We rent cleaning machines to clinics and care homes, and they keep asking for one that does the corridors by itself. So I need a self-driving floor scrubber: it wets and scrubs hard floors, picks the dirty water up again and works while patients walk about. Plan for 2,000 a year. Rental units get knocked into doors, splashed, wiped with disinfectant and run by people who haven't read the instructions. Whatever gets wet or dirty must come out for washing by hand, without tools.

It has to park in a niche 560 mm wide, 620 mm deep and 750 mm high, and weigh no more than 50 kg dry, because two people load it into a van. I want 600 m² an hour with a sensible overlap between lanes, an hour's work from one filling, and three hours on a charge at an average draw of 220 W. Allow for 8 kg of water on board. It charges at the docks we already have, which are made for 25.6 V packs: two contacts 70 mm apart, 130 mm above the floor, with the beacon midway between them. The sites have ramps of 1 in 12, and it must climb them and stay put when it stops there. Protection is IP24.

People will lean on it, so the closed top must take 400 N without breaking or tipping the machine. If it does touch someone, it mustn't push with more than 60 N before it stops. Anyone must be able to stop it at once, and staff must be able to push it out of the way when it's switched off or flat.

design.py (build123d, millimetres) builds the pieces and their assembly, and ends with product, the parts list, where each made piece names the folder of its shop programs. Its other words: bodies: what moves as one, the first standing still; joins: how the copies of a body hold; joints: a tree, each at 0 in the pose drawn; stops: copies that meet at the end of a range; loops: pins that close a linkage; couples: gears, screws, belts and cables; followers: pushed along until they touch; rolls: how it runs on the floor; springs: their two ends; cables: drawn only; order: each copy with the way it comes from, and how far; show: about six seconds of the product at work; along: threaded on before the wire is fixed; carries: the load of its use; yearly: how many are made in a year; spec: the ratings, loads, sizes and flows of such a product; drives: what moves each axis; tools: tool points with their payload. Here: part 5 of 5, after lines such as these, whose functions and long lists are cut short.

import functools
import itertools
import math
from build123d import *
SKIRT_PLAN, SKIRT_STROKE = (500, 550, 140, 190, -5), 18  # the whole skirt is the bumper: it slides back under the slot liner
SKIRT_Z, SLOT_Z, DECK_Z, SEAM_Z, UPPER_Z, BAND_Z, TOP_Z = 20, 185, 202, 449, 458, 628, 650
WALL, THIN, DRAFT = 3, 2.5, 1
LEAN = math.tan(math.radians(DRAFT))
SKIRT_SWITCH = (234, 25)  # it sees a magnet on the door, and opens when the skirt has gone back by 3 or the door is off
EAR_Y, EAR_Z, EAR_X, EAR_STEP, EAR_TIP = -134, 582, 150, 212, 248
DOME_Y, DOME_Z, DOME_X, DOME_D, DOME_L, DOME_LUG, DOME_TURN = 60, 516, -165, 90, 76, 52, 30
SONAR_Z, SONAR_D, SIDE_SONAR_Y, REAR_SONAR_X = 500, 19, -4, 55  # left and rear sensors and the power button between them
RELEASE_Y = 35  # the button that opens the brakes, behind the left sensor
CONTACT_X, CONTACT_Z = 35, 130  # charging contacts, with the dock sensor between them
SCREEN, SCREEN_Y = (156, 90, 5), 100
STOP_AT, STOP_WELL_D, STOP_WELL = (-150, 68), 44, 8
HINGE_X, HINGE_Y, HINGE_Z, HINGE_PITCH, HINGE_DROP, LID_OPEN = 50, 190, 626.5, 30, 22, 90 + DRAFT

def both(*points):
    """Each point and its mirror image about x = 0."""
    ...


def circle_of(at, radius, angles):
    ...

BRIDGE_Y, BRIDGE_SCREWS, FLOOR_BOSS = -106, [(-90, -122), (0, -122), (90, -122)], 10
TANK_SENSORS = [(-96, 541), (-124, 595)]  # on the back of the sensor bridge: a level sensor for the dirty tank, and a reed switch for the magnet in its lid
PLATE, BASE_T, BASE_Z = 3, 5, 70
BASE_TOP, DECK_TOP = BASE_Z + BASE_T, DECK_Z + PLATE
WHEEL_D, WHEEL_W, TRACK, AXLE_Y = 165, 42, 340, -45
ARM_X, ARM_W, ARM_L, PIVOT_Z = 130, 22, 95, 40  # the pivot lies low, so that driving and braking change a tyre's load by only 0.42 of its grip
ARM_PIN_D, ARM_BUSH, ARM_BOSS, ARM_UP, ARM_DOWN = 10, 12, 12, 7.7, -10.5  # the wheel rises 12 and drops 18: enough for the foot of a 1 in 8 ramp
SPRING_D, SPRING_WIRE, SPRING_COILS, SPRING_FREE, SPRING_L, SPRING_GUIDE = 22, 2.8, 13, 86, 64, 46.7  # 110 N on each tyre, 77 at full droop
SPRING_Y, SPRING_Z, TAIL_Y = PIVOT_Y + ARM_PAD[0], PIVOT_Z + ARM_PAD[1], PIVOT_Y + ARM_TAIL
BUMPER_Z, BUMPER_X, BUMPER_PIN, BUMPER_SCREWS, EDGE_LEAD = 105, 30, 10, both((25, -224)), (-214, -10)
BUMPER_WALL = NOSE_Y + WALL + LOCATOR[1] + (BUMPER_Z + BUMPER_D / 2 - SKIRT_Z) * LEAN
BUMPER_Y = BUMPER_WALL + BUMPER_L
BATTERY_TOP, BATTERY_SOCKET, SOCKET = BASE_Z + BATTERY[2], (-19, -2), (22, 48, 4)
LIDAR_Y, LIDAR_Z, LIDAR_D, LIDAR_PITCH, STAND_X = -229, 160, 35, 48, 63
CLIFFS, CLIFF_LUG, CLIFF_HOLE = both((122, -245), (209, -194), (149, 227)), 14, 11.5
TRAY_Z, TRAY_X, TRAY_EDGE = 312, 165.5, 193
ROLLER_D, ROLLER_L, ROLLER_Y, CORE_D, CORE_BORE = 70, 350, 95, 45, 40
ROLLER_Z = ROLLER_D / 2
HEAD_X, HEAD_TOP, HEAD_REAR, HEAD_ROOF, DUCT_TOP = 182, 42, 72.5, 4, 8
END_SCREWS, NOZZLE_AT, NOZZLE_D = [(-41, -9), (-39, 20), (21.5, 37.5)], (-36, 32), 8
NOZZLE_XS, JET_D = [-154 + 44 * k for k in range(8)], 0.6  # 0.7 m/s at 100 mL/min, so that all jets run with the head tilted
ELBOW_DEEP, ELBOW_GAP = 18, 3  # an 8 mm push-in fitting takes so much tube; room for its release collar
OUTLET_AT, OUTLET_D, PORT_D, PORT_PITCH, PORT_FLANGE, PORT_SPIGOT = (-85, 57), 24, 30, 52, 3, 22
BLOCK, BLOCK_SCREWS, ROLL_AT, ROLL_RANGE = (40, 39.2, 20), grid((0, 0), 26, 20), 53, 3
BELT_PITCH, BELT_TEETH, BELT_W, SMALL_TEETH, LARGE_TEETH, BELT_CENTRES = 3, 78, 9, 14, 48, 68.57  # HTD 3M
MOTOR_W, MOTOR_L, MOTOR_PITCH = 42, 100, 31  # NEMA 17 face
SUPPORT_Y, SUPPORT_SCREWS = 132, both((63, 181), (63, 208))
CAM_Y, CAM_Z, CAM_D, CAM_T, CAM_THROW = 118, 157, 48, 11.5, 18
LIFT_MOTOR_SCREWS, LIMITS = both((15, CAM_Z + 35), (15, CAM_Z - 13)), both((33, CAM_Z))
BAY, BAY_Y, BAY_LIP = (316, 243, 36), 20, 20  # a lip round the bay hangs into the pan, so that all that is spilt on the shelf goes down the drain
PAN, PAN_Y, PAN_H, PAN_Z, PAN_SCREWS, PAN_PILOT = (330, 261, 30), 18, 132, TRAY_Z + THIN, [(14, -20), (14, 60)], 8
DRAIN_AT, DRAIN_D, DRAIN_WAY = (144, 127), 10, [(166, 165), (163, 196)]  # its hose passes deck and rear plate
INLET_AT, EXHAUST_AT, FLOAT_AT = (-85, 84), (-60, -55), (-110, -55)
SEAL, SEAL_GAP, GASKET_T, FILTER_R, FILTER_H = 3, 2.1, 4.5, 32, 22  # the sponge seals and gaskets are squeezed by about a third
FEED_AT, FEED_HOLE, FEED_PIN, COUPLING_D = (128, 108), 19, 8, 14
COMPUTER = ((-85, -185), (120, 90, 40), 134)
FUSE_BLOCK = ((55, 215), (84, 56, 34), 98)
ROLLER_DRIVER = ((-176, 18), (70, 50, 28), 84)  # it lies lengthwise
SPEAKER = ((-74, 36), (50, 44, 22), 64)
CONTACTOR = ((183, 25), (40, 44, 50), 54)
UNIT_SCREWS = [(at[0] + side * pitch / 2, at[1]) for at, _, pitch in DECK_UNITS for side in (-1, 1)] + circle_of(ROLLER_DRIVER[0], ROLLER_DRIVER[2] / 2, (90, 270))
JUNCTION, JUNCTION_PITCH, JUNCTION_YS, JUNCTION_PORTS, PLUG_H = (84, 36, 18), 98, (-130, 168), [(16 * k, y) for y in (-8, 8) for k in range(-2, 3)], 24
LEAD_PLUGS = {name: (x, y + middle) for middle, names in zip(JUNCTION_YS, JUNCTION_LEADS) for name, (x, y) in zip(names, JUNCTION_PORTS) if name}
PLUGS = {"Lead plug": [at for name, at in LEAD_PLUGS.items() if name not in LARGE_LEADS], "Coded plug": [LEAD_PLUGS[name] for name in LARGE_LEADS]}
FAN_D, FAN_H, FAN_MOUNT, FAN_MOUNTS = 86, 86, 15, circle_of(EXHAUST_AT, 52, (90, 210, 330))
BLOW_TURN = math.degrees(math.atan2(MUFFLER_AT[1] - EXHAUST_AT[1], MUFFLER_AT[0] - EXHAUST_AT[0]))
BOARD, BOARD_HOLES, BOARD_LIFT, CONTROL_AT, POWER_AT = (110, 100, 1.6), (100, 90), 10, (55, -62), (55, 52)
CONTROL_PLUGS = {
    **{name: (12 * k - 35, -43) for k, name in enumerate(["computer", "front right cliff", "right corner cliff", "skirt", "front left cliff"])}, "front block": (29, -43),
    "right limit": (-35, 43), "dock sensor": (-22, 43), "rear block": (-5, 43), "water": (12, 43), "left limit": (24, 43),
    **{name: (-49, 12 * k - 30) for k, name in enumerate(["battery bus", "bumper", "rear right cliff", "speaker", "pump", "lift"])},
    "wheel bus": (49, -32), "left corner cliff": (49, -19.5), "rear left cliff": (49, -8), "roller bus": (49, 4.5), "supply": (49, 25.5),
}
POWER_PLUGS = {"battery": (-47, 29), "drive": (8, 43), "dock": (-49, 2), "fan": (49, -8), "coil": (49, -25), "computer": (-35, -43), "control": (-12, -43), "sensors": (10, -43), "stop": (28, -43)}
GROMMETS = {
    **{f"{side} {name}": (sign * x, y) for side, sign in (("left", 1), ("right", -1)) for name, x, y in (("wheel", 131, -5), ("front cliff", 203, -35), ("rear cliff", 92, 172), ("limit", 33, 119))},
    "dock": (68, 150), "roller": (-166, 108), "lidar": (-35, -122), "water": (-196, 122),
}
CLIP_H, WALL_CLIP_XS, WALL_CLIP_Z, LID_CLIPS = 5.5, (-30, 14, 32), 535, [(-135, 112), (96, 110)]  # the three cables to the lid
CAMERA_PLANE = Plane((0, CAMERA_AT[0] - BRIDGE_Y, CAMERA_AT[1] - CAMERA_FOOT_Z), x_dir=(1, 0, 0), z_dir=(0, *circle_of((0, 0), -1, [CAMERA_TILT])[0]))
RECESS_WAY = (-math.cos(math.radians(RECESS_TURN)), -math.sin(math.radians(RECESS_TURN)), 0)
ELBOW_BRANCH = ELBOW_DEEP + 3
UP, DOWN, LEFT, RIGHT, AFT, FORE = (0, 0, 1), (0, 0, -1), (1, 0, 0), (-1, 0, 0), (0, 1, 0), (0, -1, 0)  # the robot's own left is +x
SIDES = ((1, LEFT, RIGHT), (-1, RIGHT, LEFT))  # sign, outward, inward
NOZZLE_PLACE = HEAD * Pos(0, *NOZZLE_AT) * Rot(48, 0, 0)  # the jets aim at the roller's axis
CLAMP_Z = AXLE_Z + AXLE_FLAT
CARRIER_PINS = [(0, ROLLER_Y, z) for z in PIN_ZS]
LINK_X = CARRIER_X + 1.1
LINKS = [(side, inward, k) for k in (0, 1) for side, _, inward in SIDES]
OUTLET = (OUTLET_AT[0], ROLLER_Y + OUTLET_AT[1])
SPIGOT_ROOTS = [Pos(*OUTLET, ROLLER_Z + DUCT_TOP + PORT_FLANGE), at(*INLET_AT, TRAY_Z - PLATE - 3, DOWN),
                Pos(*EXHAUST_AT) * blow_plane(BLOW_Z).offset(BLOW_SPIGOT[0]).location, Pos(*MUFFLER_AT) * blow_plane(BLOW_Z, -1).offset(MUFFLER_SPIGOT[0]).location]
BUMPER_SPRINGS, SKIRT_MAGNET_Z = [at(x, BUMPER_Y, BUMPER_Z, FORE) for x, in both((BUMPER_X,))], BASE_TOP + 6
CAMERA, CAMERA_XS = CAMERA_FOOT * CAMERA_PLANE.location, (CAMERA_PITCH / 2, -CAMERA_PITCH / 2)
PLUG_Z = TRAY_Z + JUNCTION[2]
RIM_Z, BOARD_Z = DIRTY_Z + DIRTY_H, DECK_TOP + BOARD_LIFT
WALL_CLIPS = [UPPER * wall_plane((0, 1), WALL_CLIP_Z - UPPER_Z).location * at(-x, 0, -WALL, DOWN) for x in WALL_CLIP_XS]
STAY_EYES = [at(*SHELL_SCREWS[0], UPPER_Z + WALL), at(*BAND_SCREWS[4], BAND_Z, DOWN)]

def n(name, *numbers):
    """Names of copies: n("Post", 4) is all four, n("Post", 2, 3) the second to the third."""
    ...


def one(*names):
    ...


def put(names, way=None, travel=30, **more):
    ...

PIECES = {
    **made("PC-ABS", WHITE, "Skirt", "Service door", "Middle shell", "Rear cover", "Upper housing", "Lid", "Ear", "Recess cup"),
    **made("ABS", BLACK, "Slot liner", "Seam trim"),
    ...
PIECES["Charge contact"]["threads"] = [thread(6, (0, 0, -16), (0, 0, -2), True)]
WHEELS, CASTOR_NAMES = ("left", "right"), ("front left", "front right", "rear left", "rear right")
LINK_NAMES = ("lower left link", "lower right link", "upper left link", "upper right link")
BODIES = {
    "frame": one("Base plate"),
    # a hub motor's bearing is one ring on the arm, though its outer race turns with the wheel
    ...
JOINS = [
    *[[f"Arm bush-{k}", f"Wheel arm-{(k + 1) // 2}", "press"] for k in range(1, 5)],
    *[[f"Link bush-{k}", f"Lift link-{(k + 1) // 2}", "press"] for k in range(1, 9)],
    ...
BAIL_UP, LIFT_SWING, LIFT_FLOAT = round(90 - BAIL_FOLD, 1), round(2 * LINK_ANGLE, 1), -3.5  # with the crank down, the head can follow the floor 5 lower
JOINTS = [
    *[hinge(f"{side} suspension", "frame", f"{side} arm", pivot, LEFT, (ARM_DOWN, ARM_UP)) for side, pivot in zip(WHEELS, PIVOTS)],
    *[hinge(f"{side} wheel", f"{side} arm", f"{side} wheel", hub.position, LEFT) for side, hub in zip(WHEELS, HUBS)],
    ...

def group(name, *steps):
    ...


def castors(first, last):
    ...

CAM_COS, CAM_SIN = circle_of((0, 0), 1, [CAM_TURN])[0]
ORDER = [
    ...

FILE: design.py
    group("lift", put("Lift support-1"), put(one("Lift gearbox", "Lift motor", "Lift motor shaft"), AFT, 90), put(n("Lift motor screw", 4), FORE), put("@cam", FORE), put("Cam set screw-1", (-CAM_SIN, 0, CAM_COS)),
          put(n("Limit switch", 2), FORE), put(n("Limit switch screw", 2), FORE), put(n("Lift pin", 3, 4), RIGHT, 125), put("@head", path=[[0, 0, 4], [0, -90, 0]]),
          *[put(f"@{name}", (side, 0, 0), 15) for name, (side, _, _) in zip(LINK_NAMES, LINKS)], put(n("Lift clip", 8), UP, 12)),
    group("rear axle", put("Rear plate-1"), *castors(3, 4), put(n("Skid", 3, 4), DOWN), put(n("Skid screw", 3, 4), UP), put(n("Cliff sensor", 5, 6), UP), put(n("Cliff sensor screw", 5, 6), UP), put("@lift", UP, 200), put(n("Support screw", 4), UP)),
    put(n("Wheel spring", 2), UP, 80),
    *[step for k, name in enumerate(("Left side plate", "Right side plate"), 1) for step in (group(name.lower(), put(f"{name}-1"), put(n("Side plate nut", 8)[k - 1::2], DOWN), put(f"Spring seat-{k}", DOWN, 10), put(f"Seat screw-{k}", UP)), put(f"@{name.lower()}", UP, 140))],
    put(n("Side plate screw", 4), UP), put("@rear axle", DOWN, 260), put(n("Side plate screw", 5, 8), UP), put(n("Skirt pillar", 6), UP), put(n("Skirt bush", 6), UP),
    group("door bracket", put("Door bracket-1"), put(n("Door nut", 2), RIGHT)),
    group("skirt", put("Skirt-1"), put(n("Charge contact", 2) + one("Dock sensor"), (0, 1, LEAN)), *[put(n(name, 2), (0, -1, -LEAN), 20) for name in ("Contact nut", "Contact terminal", "Terminal nut")], put("Bumper edge-1", DOWN),
          put(n("Spring locator", 2), AFT), put("@door bracket", DOWN), put(n("Door bracket screw", 2), DOWN)),
    put("@skirt", UP, 260), put("Slot liner-1", UP, 90), put(n("Skirt screw", 6), UP),
    group("bumper", put("Bumper bracket-1"), put(n("Bumper pin", 2), FORE), put(n("Bumper spring", 2), FORE)),
    put("@bumper", path=[[0, 72, 0], [0, 0, -70]]), put(n("Bumper screw", 2), DOWN),
    group("deck", put("Deck-1"), put(n("Deck nut", len(UNIT_SCREWS + FAN_MOUNTS)), DOWN), put(n("Grommet", len(GROMMETS)), UP), put("Battery socket-1", UP), put(n("Post", 4), UP), put(n("Post screw", 4), DOWN)), put("@deck", UP, 80), put(n("Deck screw", 8), UP),
    put(one("Navigation computer", "Wheel driver", "Roller driver", "Fuse block", "Water pump", "Speaker", "Contactor"), UP), put(n("Unit screw", len(UNIT_SCREWS)), UP),
    *[step for k, name, turn in ((3, "Suction fan", BLOW_TURN), (4, "Muffler", BLOW_TURN + 180)) for way in [(*circle_of((0, 0), 1, [turn])[0], 0)] for step in [group(name.lower(), put(f"{name}-1"), put(f"Hose cuff-{k}", way), put(f"Hose clamp-{k}", way))]],
    put(n("Fan mount", 3), UP), put("@suction fan", UP), put(n("Fan screw", 3), UP), put("@muffler", UP, 110),
    put(n("Board standoff", 8), UP), put(one("Control board", "Power board"), UP), put(n("Board screw", 8), UP),
    group("tray", put("Tank tray-1"), put(n("Tray nut", 8), DOWN), put(n("Tray nut", 9, 10), FORE, 15), put(n("Cover post", 2), AFT),
          put(n("Junction block", 2), UP), put(n("Unit screw", len(UNIT_SCREWS) + 1, len(UNIT_SCREWS) + 4), UP), put("Drip pan-1", UP, 160), put(n("Pan screw", 2), DOWN),
          put(n("Port gasket", 2), UP), put(["Port gasket-3", "Hose cuff-2", "Water sensor-1"], DOWN), put("Hose clamp-2", DOWN)),
    put("@tray", UP, 180), put(n("Post screw", 5, 8), UP),
    group("recess", put("Recess cup-1"), put("Range sensor-3", [-v for v in RECESS_WAY])), group("middle shell", put("Middle shell-1"), put("@recess", [-v for v in RECESS_WAY])),
    put("@middle shell", UP, 260), put("Seam trim-1", UP), put("Upper housing-1", UP, 50), put("Stay eye-1", UP), put(n("Shell screw", 4), UP), put("Front window-1", FORE), put(n("Cable clip", 3), FORE),
    *[step for k, (_, out, inward) in enumerate(SIDES, 1) for step in (group(f"ear {k}", put(f"Ear-{k}"), put(f"Ear window-{k}", out), put(f"Range sensor-{k}", inward, 110)), put(f"@ear {k}", path=[[v * 105 for v in inward], [0, 0, 100]]))],
    group("camera", put("Camera bracket-1"), put(n("Camera nut", 2), FORE, 10), put("Depth camera-1", CAMERA_PLANE.z_dir), put(n("Camera screw", 2), -CAMERA_PLANE.z_dir)),
    group("bridge", put("Sensor bridge-1"), put(one("Tank sensor", "Reed switch"), AFT)),
    put("@bridge", UP, 170), put(n("Bracket screw", 3), UP), put(n("Pod screw", 2), RIGHT), put(n("Pod screw", 3, 4), LEFT), put("@camera", UP, 90), put(n("Camera screw", 3, 4), AFT),
    put("Dome window-1", path=[[90, 0, 0], [0, 0, 170]]), group("dome lidar", put("Dome bracket-1"), put("Dome lidar-1", RIGHT), put(n("Dome lidar screw", 4), LEFT)),
    put("@dome lidar", path=[[90, 0, 0], [0, 0, 170]]), put(n("Bracket screw", 4, 5), UP), put(n("Pod screw", 5, 6), LEFT),
    put(one("Ultrasonic sensor", "Brake release button"), LEFT), put("Ultrasonic sensor-2", RIGHT), put(n("Ultrasonic sensor", 3, 4) + one("Power button"), AFT),
    *[put(n(name, len(places)), UP, 15) for name, places in PLUGS.items()],
    group("clean tank", put("Clean tank-1"), put("Tank bushing-1", DOWN), put("Tank outlet-1", DOWN), put("Tank cap-1", UP)), put("@clean tank", UP, 350),
    group("filter cap", put("Filter cap-1"), put("Filter seal-1", DOWN)),
    group("tank lid", put("Tank lid-1"), put(one("Tank seal", "Pipe seal"), DOWN), put("Float ball-1", DOWN), put("Float cage-1", DOWN, 80), put(one("Tank magnet", "Air filter"), UP), put("@filter cap", UP)),
    group("dirty tank", put("Dirty tank-1"), put("Solids basket-1", UP, 100), put("@tank lid", UP, 100),
          *[put(f"{name}-{k}", way, 15) for k, way in ((1, FORE), (2, AFT)) for name in ("Handle arm", "Bail washer", "Bail screw")], put("Tank handle-1", UP), put("Handle screw-1", FORE), put("Handle screw-2", AFT)),
    put("@dirty tank", UP, 330),
    group("band", put("Light band-1"), put("LED strip-1", DOWN, 20)),
    group("lid", put("Lid-1"), put("Touch screen-1", UP), put(one("Emergency stop body", "Emergency stop button"), UP, 50), put("Emergency stop nut-1", DOWN), put("Emergency stop contacts-1", DOWN), put(n("Cable clip", 4, 5), DOWN),
          put("@band", DOWN), put("Stay eye-2", DOWN), put(n("Lid screw", 6), DOWN), *[put([f"Hinge leaf-{k}", f"Hinge arm-{k}"], DOWN) for k in (1, 2)], put(n("Lid screw", 7, 10), DOWN)),
    put("Hinge plate-1", UP, 50), put(n("Hinge plate screw", 2), (0, 1, -LEAN)), put("@lid", (0, 2 * LEAN, 1), 60), put(n("Hinge screw", 4), (0, 1, -LEAN)),
    group("rear cover", put("Rear cover-1"), put("Cover seal-1", FORE)), put("@rear cover", AFT, 60), put(n("Rear cover screw", 2), AFT),
    # the battery goes in from below; roller and mop slide in through the door, as they do when they are washed
    put("Battery-1", DOWN, 130), put("Battery hatch-1", DOWN), put(n("Hatch screw", 4), DOWN),
    put("Dust mop-1", LEFT, 440), put("@roller", LEFT, 440), put("@idle end", LEFT, 90), put(n("Idle plate screw", 3), LEFT, 12),
    group("door", put("Service door-1"), put("Skirt magnet-1", RIGHT), put("Door edge-1", DOWN)), put("@door", LEFT, 40), put(n("Door screw", 2), LEFT),
]


def cable(d, finish, *points, bend=4):
    """A cable along straight runs, with bends of so many diameters at the corners. A fourth entry names the body that carries a point."""
    places, bodies = [Vector(p[:3]) for p in points], [p[3] if len(p) > 3 else "frame" for p in points]
    ways = [(b - a).normalized() for a, b in zip(places, places[1:])]
    backs = [0, *[bend * d * math.tan(math.radians(a.get_angle(b)) / 2) for a, b in zip(ways, ways[1:])], 0]
    through = []
    for k, way in enumerate(ways):
        room = min(1, ((places[k + 1] - places[k]).length - 1) / max(backs[k] + backs[k + 1], 1))
        through += [(bodies[k], places[k] + way * backs[k] * room, way), (bodies[k + 1], places[k + 1] - way * backs[k + 1] * room, way)]
    return {"d": d, "finish": finish, "through": [[body, [round(v, 2) for v in place], [round(v, 3) for v in way]] for body, place, way in through]}


def from_socket(board_at, plugs, name, z, aside=0):
    """Up from a board's socket to the height of the run."""
    x, y = board_at[0] + plugs[name][0] + aside, board_at[1] + plugs[name][1]
    return (x, y, BOARD_Z + BOARD[2] + 1), (x, y, z)


control, power = functools.partial(from_socket, CONTROL_AT, CONTROL_PLUGS), functools.partial(from_socket, POWER_AT, POWER_PLUGS)


def into_front_unit(x, z, y=-120):
    """Down to a socket in the rear face of the computer or the wheel driver."""
    return (x, y, z), (x, y, 220), (x, COMPUTER[0][1] + COMPUTER[1][1] / 2, 220)


def grommet(name, start, end, aside=0, aft=0):
    """Straight through the deck, between two heights."""
    x, y = GROMMETS[name]
    return (x + aside, y + aft, start), (x + aside, y + aft, end)


def from_fuses(x, y, z):
    """Up from a stud or terminal of the fuse block, ahead of its cover."""
    return (FUSE_BLOCK[0][0] + x, FUSE_BLOCK[0][1] + y, DECK_TOP + FUSE_BLOCK[1][2] - 10), (FUSE_BLOCK[0][0] + x, FUSE_BLOCK[0][1] + y, z)


def from_pack(y, z):
    return (BATTERY_SOCKET[0], y, SOCKET_TOP), (BATTERY_SOCKET[0], y, z)


def from_contactor(y, z):
    (x, middle), (_, _, high), _ = CONTACTOR
    return (x, middle + y, DECK_TOP + high), (x, middle + y, z)


def into_roller_driver(y, z):
    """Down to a socket in its inner face."""
    x = ROLLER_DRIVER[0][0] + ROLLER_DRIVER[1][1] / 2
    return (x + 17, y, z), (x + 17, y, 215), (x, y, 215)


def wall_clip(k):
    x, y, z = (WALL_CLIPS[k] * Pos(0, 0, CLIP_H)).position
    return (x, y, z - 22), (x, y, z + 20)


def from_plug(name, z):
    x, y = LEAD_PLUGS[name]
    return (x, y, PLUG_Z + PLUG_H), (x, y, z)


def into_block(k, x, z):
    """Up through the tray into a junction block."""
    return (x, JUNCTION_YS[k], z), (x, JUNCTION_YS[k], TRAY_Z)


def riser(x, y, top=490):
    """Through the shelves of the shells."""
    return (x, y, 425), (x, y, top)


def to_cliff(k, z):
    return (*CLIFFS[k], z), (*CLIFFS[k], BASE_TOP + 16)


def hose_end(k):
    """The tip of a spigot, where its hose ends."""
    return tuple((SPIGOT_ROOTS[k] * Pos(0, 0, PORT_SPIGOT)).position)


POWER_LEAD, LEAD, DATA, TUBE, HOSE = "red rubber", "black rubber", "grey plastic", "#a9d4ee plastic", "dark grey rubber"
LID_RUN, TERMINAL, SOCKET_TOP = TOP_Z - WALL - CLIP_H, (259.2, CONTACT_Z + 22, "skirt"), DECK_TOP + 14
FEED_X = -HEAD_X - PLATE - ELBOW_GAP - ELBOW_BRANCH
# Rails: BAT 25.6 V from the pack, fused there with 60 A; one pole of the power button switches the pack on. The dock charges at 29.2 V 10 A through a diode on the power board and its 15 A fuse.
# DRIVE 25.6 V, 52 A peak, through the 100 A contactor, whose coil is fed through the stop button. It is precharged through 15 ohm, and the control board reads its
# voltage before each start, so that a welded contact is found. The button's second contact takes the enable off both drivers and the supply off lift motor and pump.
# The fuse block stands behind the rear cover. From DRIVE: wheel driver 40 A, roller driver 10 A, suction fan 10 A, precharge 10 A. From BAT: power board 15 A, and on it LOGIC 25.6 V, 5 A.
# RESERVE 24 V 1 A, limited in the pack and live even when it is switched off or flat: while the release button is held, it opens both brakes (0.6 A) through the wheel driver's release input.
# Two 12 V 3 A converters on the power board: computer, camera and slot lidar take 1.9 A; dome lidar and screen 1 A. 5 V 2 A and 3.3 V 0.2 A come from the control board.
# Hub motors (18 A peak each, Hall sensors, encoders, brakes that close without current): wheel driver. Roller motor (8 A peak, Hall sensors): roller driver.
# Suction fan (8 A): its own driver. Lift motor (1.5 A): H-bridge, and pump (0.3 A): MOSFET, on the control board.
# Cliff sensors, limit switches, skirt switch, bumper edge, water and level sensors, reed switch, the power button's other pole: control board inputs.
# Range, ultrasonic and dock sensors: its RS-485 line, 5 V. LED strip and speaker: its outputs. CAN joins it to drivers, BMS and computer.
# Mean power when scrubbing: fan 110 W, roller 45, wheels and brakes 25, computer and sensors 40. With everything at full power a charge lasts 2 hours.
# The boards' sockets are keyed by series and pin count: two that take the same plug have the same pin-out.
# A cable has as many cores as its socket has pins; cores, and the plugs on boards and units, aren't drawn
CABLES = [
    # 10 mm2, one for each pole: pack to fuse block, and through the contactor to its DRIVE stud
    cable(6.5, POWER_LEAD, *from_pack(5, 258), (17, 133, 261), *from_fuses(-22, -21, 251)[::-1]),
    cable(6.5, LEAD, *from_pack(15, 246), (-6, 117, 270), *from_fuses(-34, -21, 251)[::-1]),
    cable(6.5, POWER_LEAD, *from_fuses(-22, -9, 251), (60, 170, 269), *from_contactor(-11, 278)[::-1]),
    cable(6.5, POWER_LEAD, *from_contactor(11, 277), (152, 89, 277), *from_fuses(34, -21, 251)[::-1]),
    # from the fuses: 6 mm2 for each pole of the wheel driver; 2 x 1.5 to the power board; 2 x 1 to fan and roller driver; 2 x 0.75 for the precharge
    cable(5.5, POWER_LEAD, *from_fuses(22, -21, 248), (95, 129, 279), (121, 2, 278), *into_front_unit(144, 253, -118)),
    cable(5.5, LEAD, *from_fuses(-34, -9, 251), (88, 55, 293), (125, -47, 299), *into_front_unit(134, 269, -118)),
    cable(5.5, POWER_LEAD, *from_fuses(-10, -21, 248), (29, 146, 247), *power("battery", 236)[::-1]),
    cable(5, POWER_LEAD, *from_fuses(0, -21, 246), (33, 114, 253), (8, 11, 247), (-2, -26, 244), (-28, -37, 244)),
    cable(5, POWER_LEAD, *from_fuses(-8, -9, 257), (20, 172, 278), (-68, 64, 287), *into_roller_driver(36, 266)),
    cable(4, POWER_LEAD, *from_fuses(10, -21, 247), *power("drive", 249)[::-1]),
    # from the power board
    cable(3, DATA, *power("fan", 236), (39, 12, 236), (-6, -32, 256), (-26, -40.4, 256)),
    cable(3, LEAD, *power("coil", 238), (140, 15, 238), (CONTACTOR[0][0] - CONTACTOR[1][0] / 2, 15, 238)),
    cable(4, POWER_LEAD, *power("computer", 281), (-5, -105, 281), *into_front_unit(-90, 277)),
    cable(4, POWER_LEAD, *power("sensors", 288, -2.2), *into_block(0, 8, 288)),
    cable(4, POWER_LEAD, *power("sensors", 288, 2.2), *into_block(1, -11, 290)),
    cable(5, LEAD, *power("control", 256), *control("supply", 256)[::-1]),
    cable(4, POWER_LEAD, *power("stop", 283), (60, 120, 292), *into_block(1, 24, 292)),
    cable(3.5, POWER_LEAD, *power("dock", 240, 2.5), *grommet("dock", 240, 174, 1.8), (78, 241, 172), (CONTACT_X, 232, 172, "skirt"), (CONTACT_X, 260, 172, "skirt"), (CONTACT_X, *TERMINAL)),
    cable(3.5, LEAD, *power("dock", 246, -2.5), *grommet("dock", 246, 160, -1.8), (66, 236, 160), (-CONTACT_X, 227, 172, "skirt"), (-CONTACT_X, 260, 172, "skirt"), (-CONTACT_X, *TERMINAL)),
    # motors
    *[cable(6, LEAD, (s * ARM_X, AXLE_Y, CLAMP_Z, f"{side} arm"), (s * ARM_X, AXLE_Y, 112, f"{side} arm"), (s * ARM_X, -62, 150), *grommet(f"{side} wheel", 174, z), *run, *into_front_unit(x, z, -114))
      for s, side, x, z, run in ((1, "left", 120, 282, []), (-1, "right", 105, 298, [(-140, -60, 298), (-125, -114, 298)]))],
    cable(5, LEAD, (-128, ROLLER_Y + MOTOR_W / 2, ROLLER_Z + BELT_CENTRES, "head"), (-128, 150, ROLLER_Z + BELT_CENTRES, "head"), (-130, 146, 160), *grommet("roller", 176, 222), (-160, 75, 222), (-160, 53, 222)),
    *[cable(2, colour, *control("lift", 277, s * 1.1), (s * 11, 151.5, 277), (s * 11, 151.5, CAM_Z + 99)) for s, colour in ((1, POWER_LEAD), (-1, LEAD))],
    cable(3, LEAD, *control("pump", 258), (-36, 30, 258), (-40, 215, 258), (-40, 215, 243)),
    cable(3, LEAD, *control("speaker", 250), (-36, 4, 250), (*SPEAKER[0], 243), (*SPEAKER[0], 227)),
    # buses
    cable(3, DATA, *control("computer", 252), *into_front_unit(-48, 252)),
    cable(3, DATA, *control("wheel bus", 250), *into_front_unit(88, 250, -124)),
    cable(3, DATA, *control("roller bus", 236), (11, -27, 286), (-107, 12, 270), *into_roller_driver(24, 245)),
    cable(3, DATA, *control("battery bus", 236), (-8, -50, 236), *from_pack(-19, 236)[::-1]),
    cable(3.5, LEAD, *from_pack(-6, 284), (-30, 40, 292), *into_block(1, -24, 292)),  # switch line and reserve output
    cable(3.5, POWER_LEAD, *into_block(1, 33, 295)[::-1], (93, 67, 277), *into_front_unit(74, 242, -124)),  # brake release
    cable(4, DATA, *control("front block", 272), *into_block(0, 22, 280)),
    cable(4, DATA, *control("rear block", 298), *into_block(1, 11, 296)),
    *[cable(4, DATA, *into_block(0, x, 270)[::-1], *into_front_unit(x - 54, 258)) for x in (-8, -22)],
    cable(4, DATA, *into_front_unit(-104, 286)[::-1], (-125, -90, 286), (-128, 120, 286), (-60, 182, 286), *into_block(1, 0, 284)),
    # sensors under the deck and the tray
    cable(3, DATA, (-19, LIDAR_Y, 174), (-38, LIDAR_Y, 174), (-38, -214, 181.5), (-38, -178, 181.5), (-35, -155, 186), *grommet("lidar", 186, 220), (-35, -140, 220)),
    cable(3, DATA, *control("front left cliff", 242), *grommet("left front cliff", 242, 125, -1.6, -1), (201, -160, 125), (130, -215, 125), *to_cliff(0, 125)),
    cable(3, DATA, *control("front right cliff", 264), (-20, -106, 264), (-130, -106, 264), (-150, -50, 250), *grommet("right front cliff", 242, 125, 1.6, -1), (-201, -160, 125), (-130, -215, 125), *to_cliff(1, 125)),
    cable(3, DATA, *control("left corner cliff", 236), (137, -76, 241), *grommet("left front cliff", 247, 115, 1.6, -1), (205, -160, 115), *to_cliff(2, 115)),
    cable(3, DATA, *control("right corner cliff", 270), (-20, -108, 270), (-132, -108, 270), (-154, -52, 256), *grommet("right front cliff", 248, 115, -1.6, -1), (-205, -160, 115), *to_cliff(3, 115)),
    cable(3, DATA, *control("rear left cliff", 252), (140, -30, 252), (140, 60, 240), *grommet("left rear cliff", 240, 160, 1.6), (96, 222, 130), *to_cliff(4, 125)),
    cable(3, DATA, *control("rear right cliff", 262), (-44, 10, 262), (-48, 140, 250), *grommet("right rear cliff", 240, 160), (-96, 222, 130), *to_cliff(5, 125)),
    cable(3, DATA, *control("skirt", 236), (185, -41, 249), *grommet("left front cliff", 241, 150, 0, 1.8), (SKIRT_SWITCH[0], -14, SKIRT_MAGNET_Z), (SKIRT_SWITCH[0], SKIRT_SWITCH[1] - 11, SKIRT_MAGNET_Z)),
    cable(3, DATA, *control("bumper", 244), (-32, -9, 288), (-155, 2, 257), *grommet("right front cliff", 236, 170, 0, 1.8), (*EDGE_LEAD, 110), (*EDGE_LEAD, 52), (-226, -19, 22, "skirt"), (-245.5, -19, 22, "skirt")),
    cable(3, DATA, *control("dock sensor", 262), (80, 120, 262), *grommet("left rear cliff", 250, 150, -1.6), (84, 235, 146), (0, 226, CONTACT_Z, "skirt"), (0, 250, CONTACT_Z, "skirt")),
    *[cable(3, DATA, *control(f"{side} limit", z), *grommet(f"{side} limit", z, 194), (x, SUPPORT_Y - 6, 180), (x, SUPPORT_Y - 6, CAM_Z + 11)) for side, (x, _), z in zip(WHEELS, LIMITS, (250, 252))],
    cable(3, DATA, *control("water", 303), (100, FEED_AT[1], 302), (FEED_AT[0] - 7, FEED_AT[1], 300)),
    # from the junction blocks into the shells
    cable(3, DATA, *from_plug("recess", 380), (-130, -117, 380), (-158, -109.2, 380), (-174.6, -115.2, 380)),
    *[cable(3, DATA, *from_plug(f"{side} ear", 380), *riser(s * 42, -153, 520), (s * 130, EAR_Y, 545), (s * 130, EAR_Y, EAR_Z), (s * (EAR_TIP - WALL - 12), EAR_Y, EAR_Z)) for side, s in (("left", 1), ("right", -1))],
    *[cable(3, DATA, *from_plug(f"{side} sonar", 390), *riser(s * 57, -146, 482), (s * 150, -125, 482), (s * 170, -70, SONAR_Z), (s * 170, SIDE_SONAR_Y, SONAR_Z), (s * 183.8, SIDE_SONAR_Y, SONAR_Z)) for side, s in (("left", 1), ("right", -1))],
    *[cable(3, DATA, *from_plug(name, 394), *riser(x, -142, 505), (sensor_x, -128, z - 25), (sensor_x, -128, z), (sensor_x, BRIDGE_Y, z)) for name, x, (sensor_x, z) in zip(("level", "tank"), (-50, -44), TANK_SENSORS)],
    cable(4, DATA, *from_plug("camera", 380), *riser(49, -159, 500), (46, -126, 560), (46, -126, 607), tuple((CAMERA * Pos(0, 0, -22)).position), tuple(CAMERA.position)),
    cable(4, DATA, *from_plug("dome", 380), *riser(-57, -155, 494), (-160, -120, 510), (-160.3, -60, DOME_Z), (-160.3, 25, DOME_Z), (DOME_X + 2, DOME_Y, DOME_Z)),
    *[cable(3, DATA, *from_plug(f"rear {side} sonar", 380), *riser(s * 38, 153.5, 470), (s * REAR_SONAR_X, 146, 483), (s * REAR_SONAR_X, 146, SONAR_Z - 0.4), (s * REAR_SONAR_X, 158.8, SONAR_Z), bend=3.5) for side, s in (("left", 1), ("right", -1))],
    cable(4, LEAD, *from_plug("button", 380), *riser(0, 153.5, 466), (0, 147, 482), (0, 147, SONAR_Z), (0, 162.8, SONAR_Z), bend=3.2),
    cable(4, POWER_LEAD, *from_plug("release", 380), *riser(45, 160, 480), (120, 154, 480), (168, 118, 484), (170, RELEASE_Y, SONAR_Z), (187.8, RELEASE_Y, SONAR_Z)),  # 2 x 0.34, out and back
    # to the lid, each with a loop between its clips
    cable(4, POWER_LEAD, *from_plug("stop", 380), *riser(-30, 160.5, 476), *wall_clip(0), (-46, 162, 596), (-78, 160, 532), (-108, 152, 590), (-122, 134, 612, "lid"),
          (LID_CLIPS[0][0], 127, LID_RUN, "lid"), (LID_CLIPS[0][0], 95, LID_RUN, "lid"), (-130, 93, 611, "lid"), (STOP_AT[0] + 4.4, STOP_AT[1] + 6.5, 611, "lid"), bend=3.2),
    cable(3, LEAD, *from_plug("light", 380), *riser(14, 160.5, 476), *wall_clip(1), (-20, 158, 566), (30, 152, 594), (0, 170.5, 612, "lid"), (0, 170.5, BAND_Z + 4, "lid"), bend=3.2),
    cable(4, DATA, *from_plug("screen", 385), *riser(30, 160.5, 476), *wall_clip(2), (52, 162, 590), (84, 158, 545), (118, 150, 592), (126, 128, 612, "lid"),
          (126, LID_CLIPS[1][1], LID_RUN, "lid"), (SCREEN[0] / 2 - 4.5, LID_CLIPS[1][1], LID_RUN, "lid"), bend=3.2),
    cable(1.5, "stainless steel", tuple((STAY_EYES[0] * Pos(0, 15, 1.8)).position), (180, 105, 470), (184, -66, 566), (182, -38, BAND_Z - 1.8, "lid"), (*(STAY_EYES[1] * Pos(0, 15, 1.8)).position, "lid")),
    # water: tank to pump, pump to nozzle bar, and the pan's drain
    cable(6, TUBE, (*FEED_AT, TRAY_Z - 32), (*FEED_AT, 255), (49, 157, 270), (-60, 195, 278), (-88, 204, 277), (-88, 204, 257)),
    cable(6, TUBE, (-88, 226, 257), (-88, 226, 286), *grommet("water", 286, 172), (-206, 70, 176), (FEED_X, 30, 140, "head"), (FEED_X, 59, 112, "head"), (FEED_X, 59, 87, "head")),
    cable(DRAIN_D + 3, TUBE, (*DRAIN_AT, TRAY_Z - 20), (*DRAIN_AT, 275), (*DRAIN_WAY[0], 220), (*DRAIN_WAY[0], 180), (*DRAIN_WAY[1], 100), (*DRAIN_WAY[1], 45)),
    # air: head to dirty tank, and fan to muffler
    cable(PORT_D + 6, HOSE, (*hose_end(0), "head"), (*OUTLET, 102, "head"), (*INLET_AT, 250), hose_end(1)),
    cable(PORT_D + 6, HOSE, hose_end(2), hose_end(3)),
]
product = {
    "name": "Floor scrubbing robot",
    "yearly": 2000,
    "pieces": PIECES,
    "bodies": BODIES,
    "joins": JOINS,
    "joints": JOINTS,
    "stops": [
        *[{"joint": f"{side} suspension", "at": ARM_UP, "between": [f"Arm buffer-{k}", f"Spring seat-{k}"]} for k, side in enumerate(WHEELS, 1)],
        *[{"joint": f"{side} suspension", "at": ARM_DOWN, "between": [f"Wheel arm-{k}", f"Arm buffer-{k + 2}"]} for k, side in enumerate(WHEELS, 1)],
        *[{"joint": "head roll", "at": side * ROLL_RANGE, "between": one("Head housing", "Roll yoke")} for side in (-1, 1)],
        {"joint": "lid", "at": 0, "between": one("Light band", "Upper housing")},
        {"joint": "lid", "at": LID_OPEN, "between": one("Hinge arm", "Hinge leaf")},
        {"joint": "stop button", "at": 4, "between": one("Emergency stop button", "Emergency stop body")},
        *[{"joint": "bumper", "at": end, "between": one("Skirt", "Skirt bush")} for end in (0, SKIRT_STROKE)],
        {"joint": "bail", "at": 0, "between": one("Tank handle", "Clean tank")},
        {"joint": "bail", "at": BAIL_UP, "between": one("Handle arm", "Tank lid")},
    ],
    "loops": [{"between": [name, "carrier"], "at": [side * LINK_X, *CARRIER_PINS[k][1:]], "axis": RIGHT} for name, (side, _, k) in zip(LINK_NAMES, LINKS) if name != "upper left link"],
    "followers": [{"joint": "lift cam", "between": ["Crank pin-1", "Lift pin-2"], "toward": 1}],
    "couples": [{"follows": "roller motor", "drive": "roller", "between": one("Motor pulley", "Roller pulley"), "belt": "Belt-1"}],
    "rolls": {"along": FORE, "wheels": [*[[f"{side} wheel", f"Tyre-{k}"] for k, side in enumerate(WHEELS, 1)], *[[f"{name} castor", f"Castor wheel-{k}"] for k, name in enumerate(CASTOR_NAMES, 1)]]},

    "springs": [*[{"copy": f"Wheel spring-{k}", "from": [f"{side} arm", [x, SPRING_Y, SPRING_Z]], "to": ["frame", [x, SPRING_Y, SPRING_Z + SPRING_L]]} for k, (side, x) in enumerate(zip(WHEELS, (ARM_X, -ARM_X)), 1)],
                *[{"copy": f"Bumper spring-{k}", "from": ["frame", [x, BUMPER_Y, BUMPER_Z]], "to": ["skirt", [x, BUMPER_WALL, BUMPER_Z]]} for k, (x,) in enumerate(both((BUMPER_X,)), 1)]],
    "drives": [
        *[{"joint": f"{side} wheel", "by": [f"Hub motor stator-{k}", f"Hub motor rotor-{k}"], "rated": 4, "peak": 12, "speed": 696, "brake": True} for k, side in enumerate(WHEELS, 1)],
        {"joint": "roller", "by": one("Roller motor", "Roller motor rotor"), "rated": 1, "peak": 1.6, "speed": 4800},  # through the belt, 48 to 14; the peak is the driver's 8 A
        {"joint": "head lift", "by": one("Lift gearbox", "Lift motor shaft"), "rated": 15, "peak": 15, "speed": 11, "brake": True},  # 3.5 N m over the throw of 18 is 194 N on links of 80; its brake is the self-locking worm
    ],
    "tools": [{"on": "Drip pan-1", "at": [0, BAY_Y, PAN_Z], "payload_kg": 8}],  # the water, in either tank
    "carries": [{"on": ["Drip pan-1"], "newtons": 80}],
    "cables": CABLES,
    "order": ORDER,
    "show": [
        {"light": True, "seconds": 0.3},
        {"move": {"roll": 500, "roller": 1440}, "seconds": 2.2, "steady": True},
        {"move": {"head lift": LIFT_SWING}, "seconds": 0.8},
        {"move": {"roll": 0}, "seconds": 1.2},
        {"move": {"head lift": 0, "lid": 85}, "seconds": 1.1},
        {"move": {"lid": 0}, "seconds": 0.8},
    ],
    "spec": {
        "size": [553, 503, 669], "grams": 45000,
        "volts": 25.6, "watts": 220, "run_hours": 3, "ip": 24,
        "loads": [{"on": "Lid-1", "newtons": 400, "way": DOWN, "at": [0, -60, TOP_Z]}],  # someone leans on the shut lid; its ribs pass the load to band and rim
        "flows": [{"of": "water", "bar": 0.5, "in": [FEED_X, ROLLER_Y + NOZZLE_AT[0], ROLLER_Z + NOZZLE_AT[1] + 18], "out": list((NOZZLE_PLACE * Pos(NOZZLE_XS[-1], 0, 0.5 - NOZZLE_D / 2)).position), "bore": 0.5},
                  {"of": "air", "in": [*INLET_AT, TRAY_Z - 25], "out": [*FLOAT_AT, RIM_Z + SEAL_GAP + WALL + 10], "bore": 12}],
    },
}
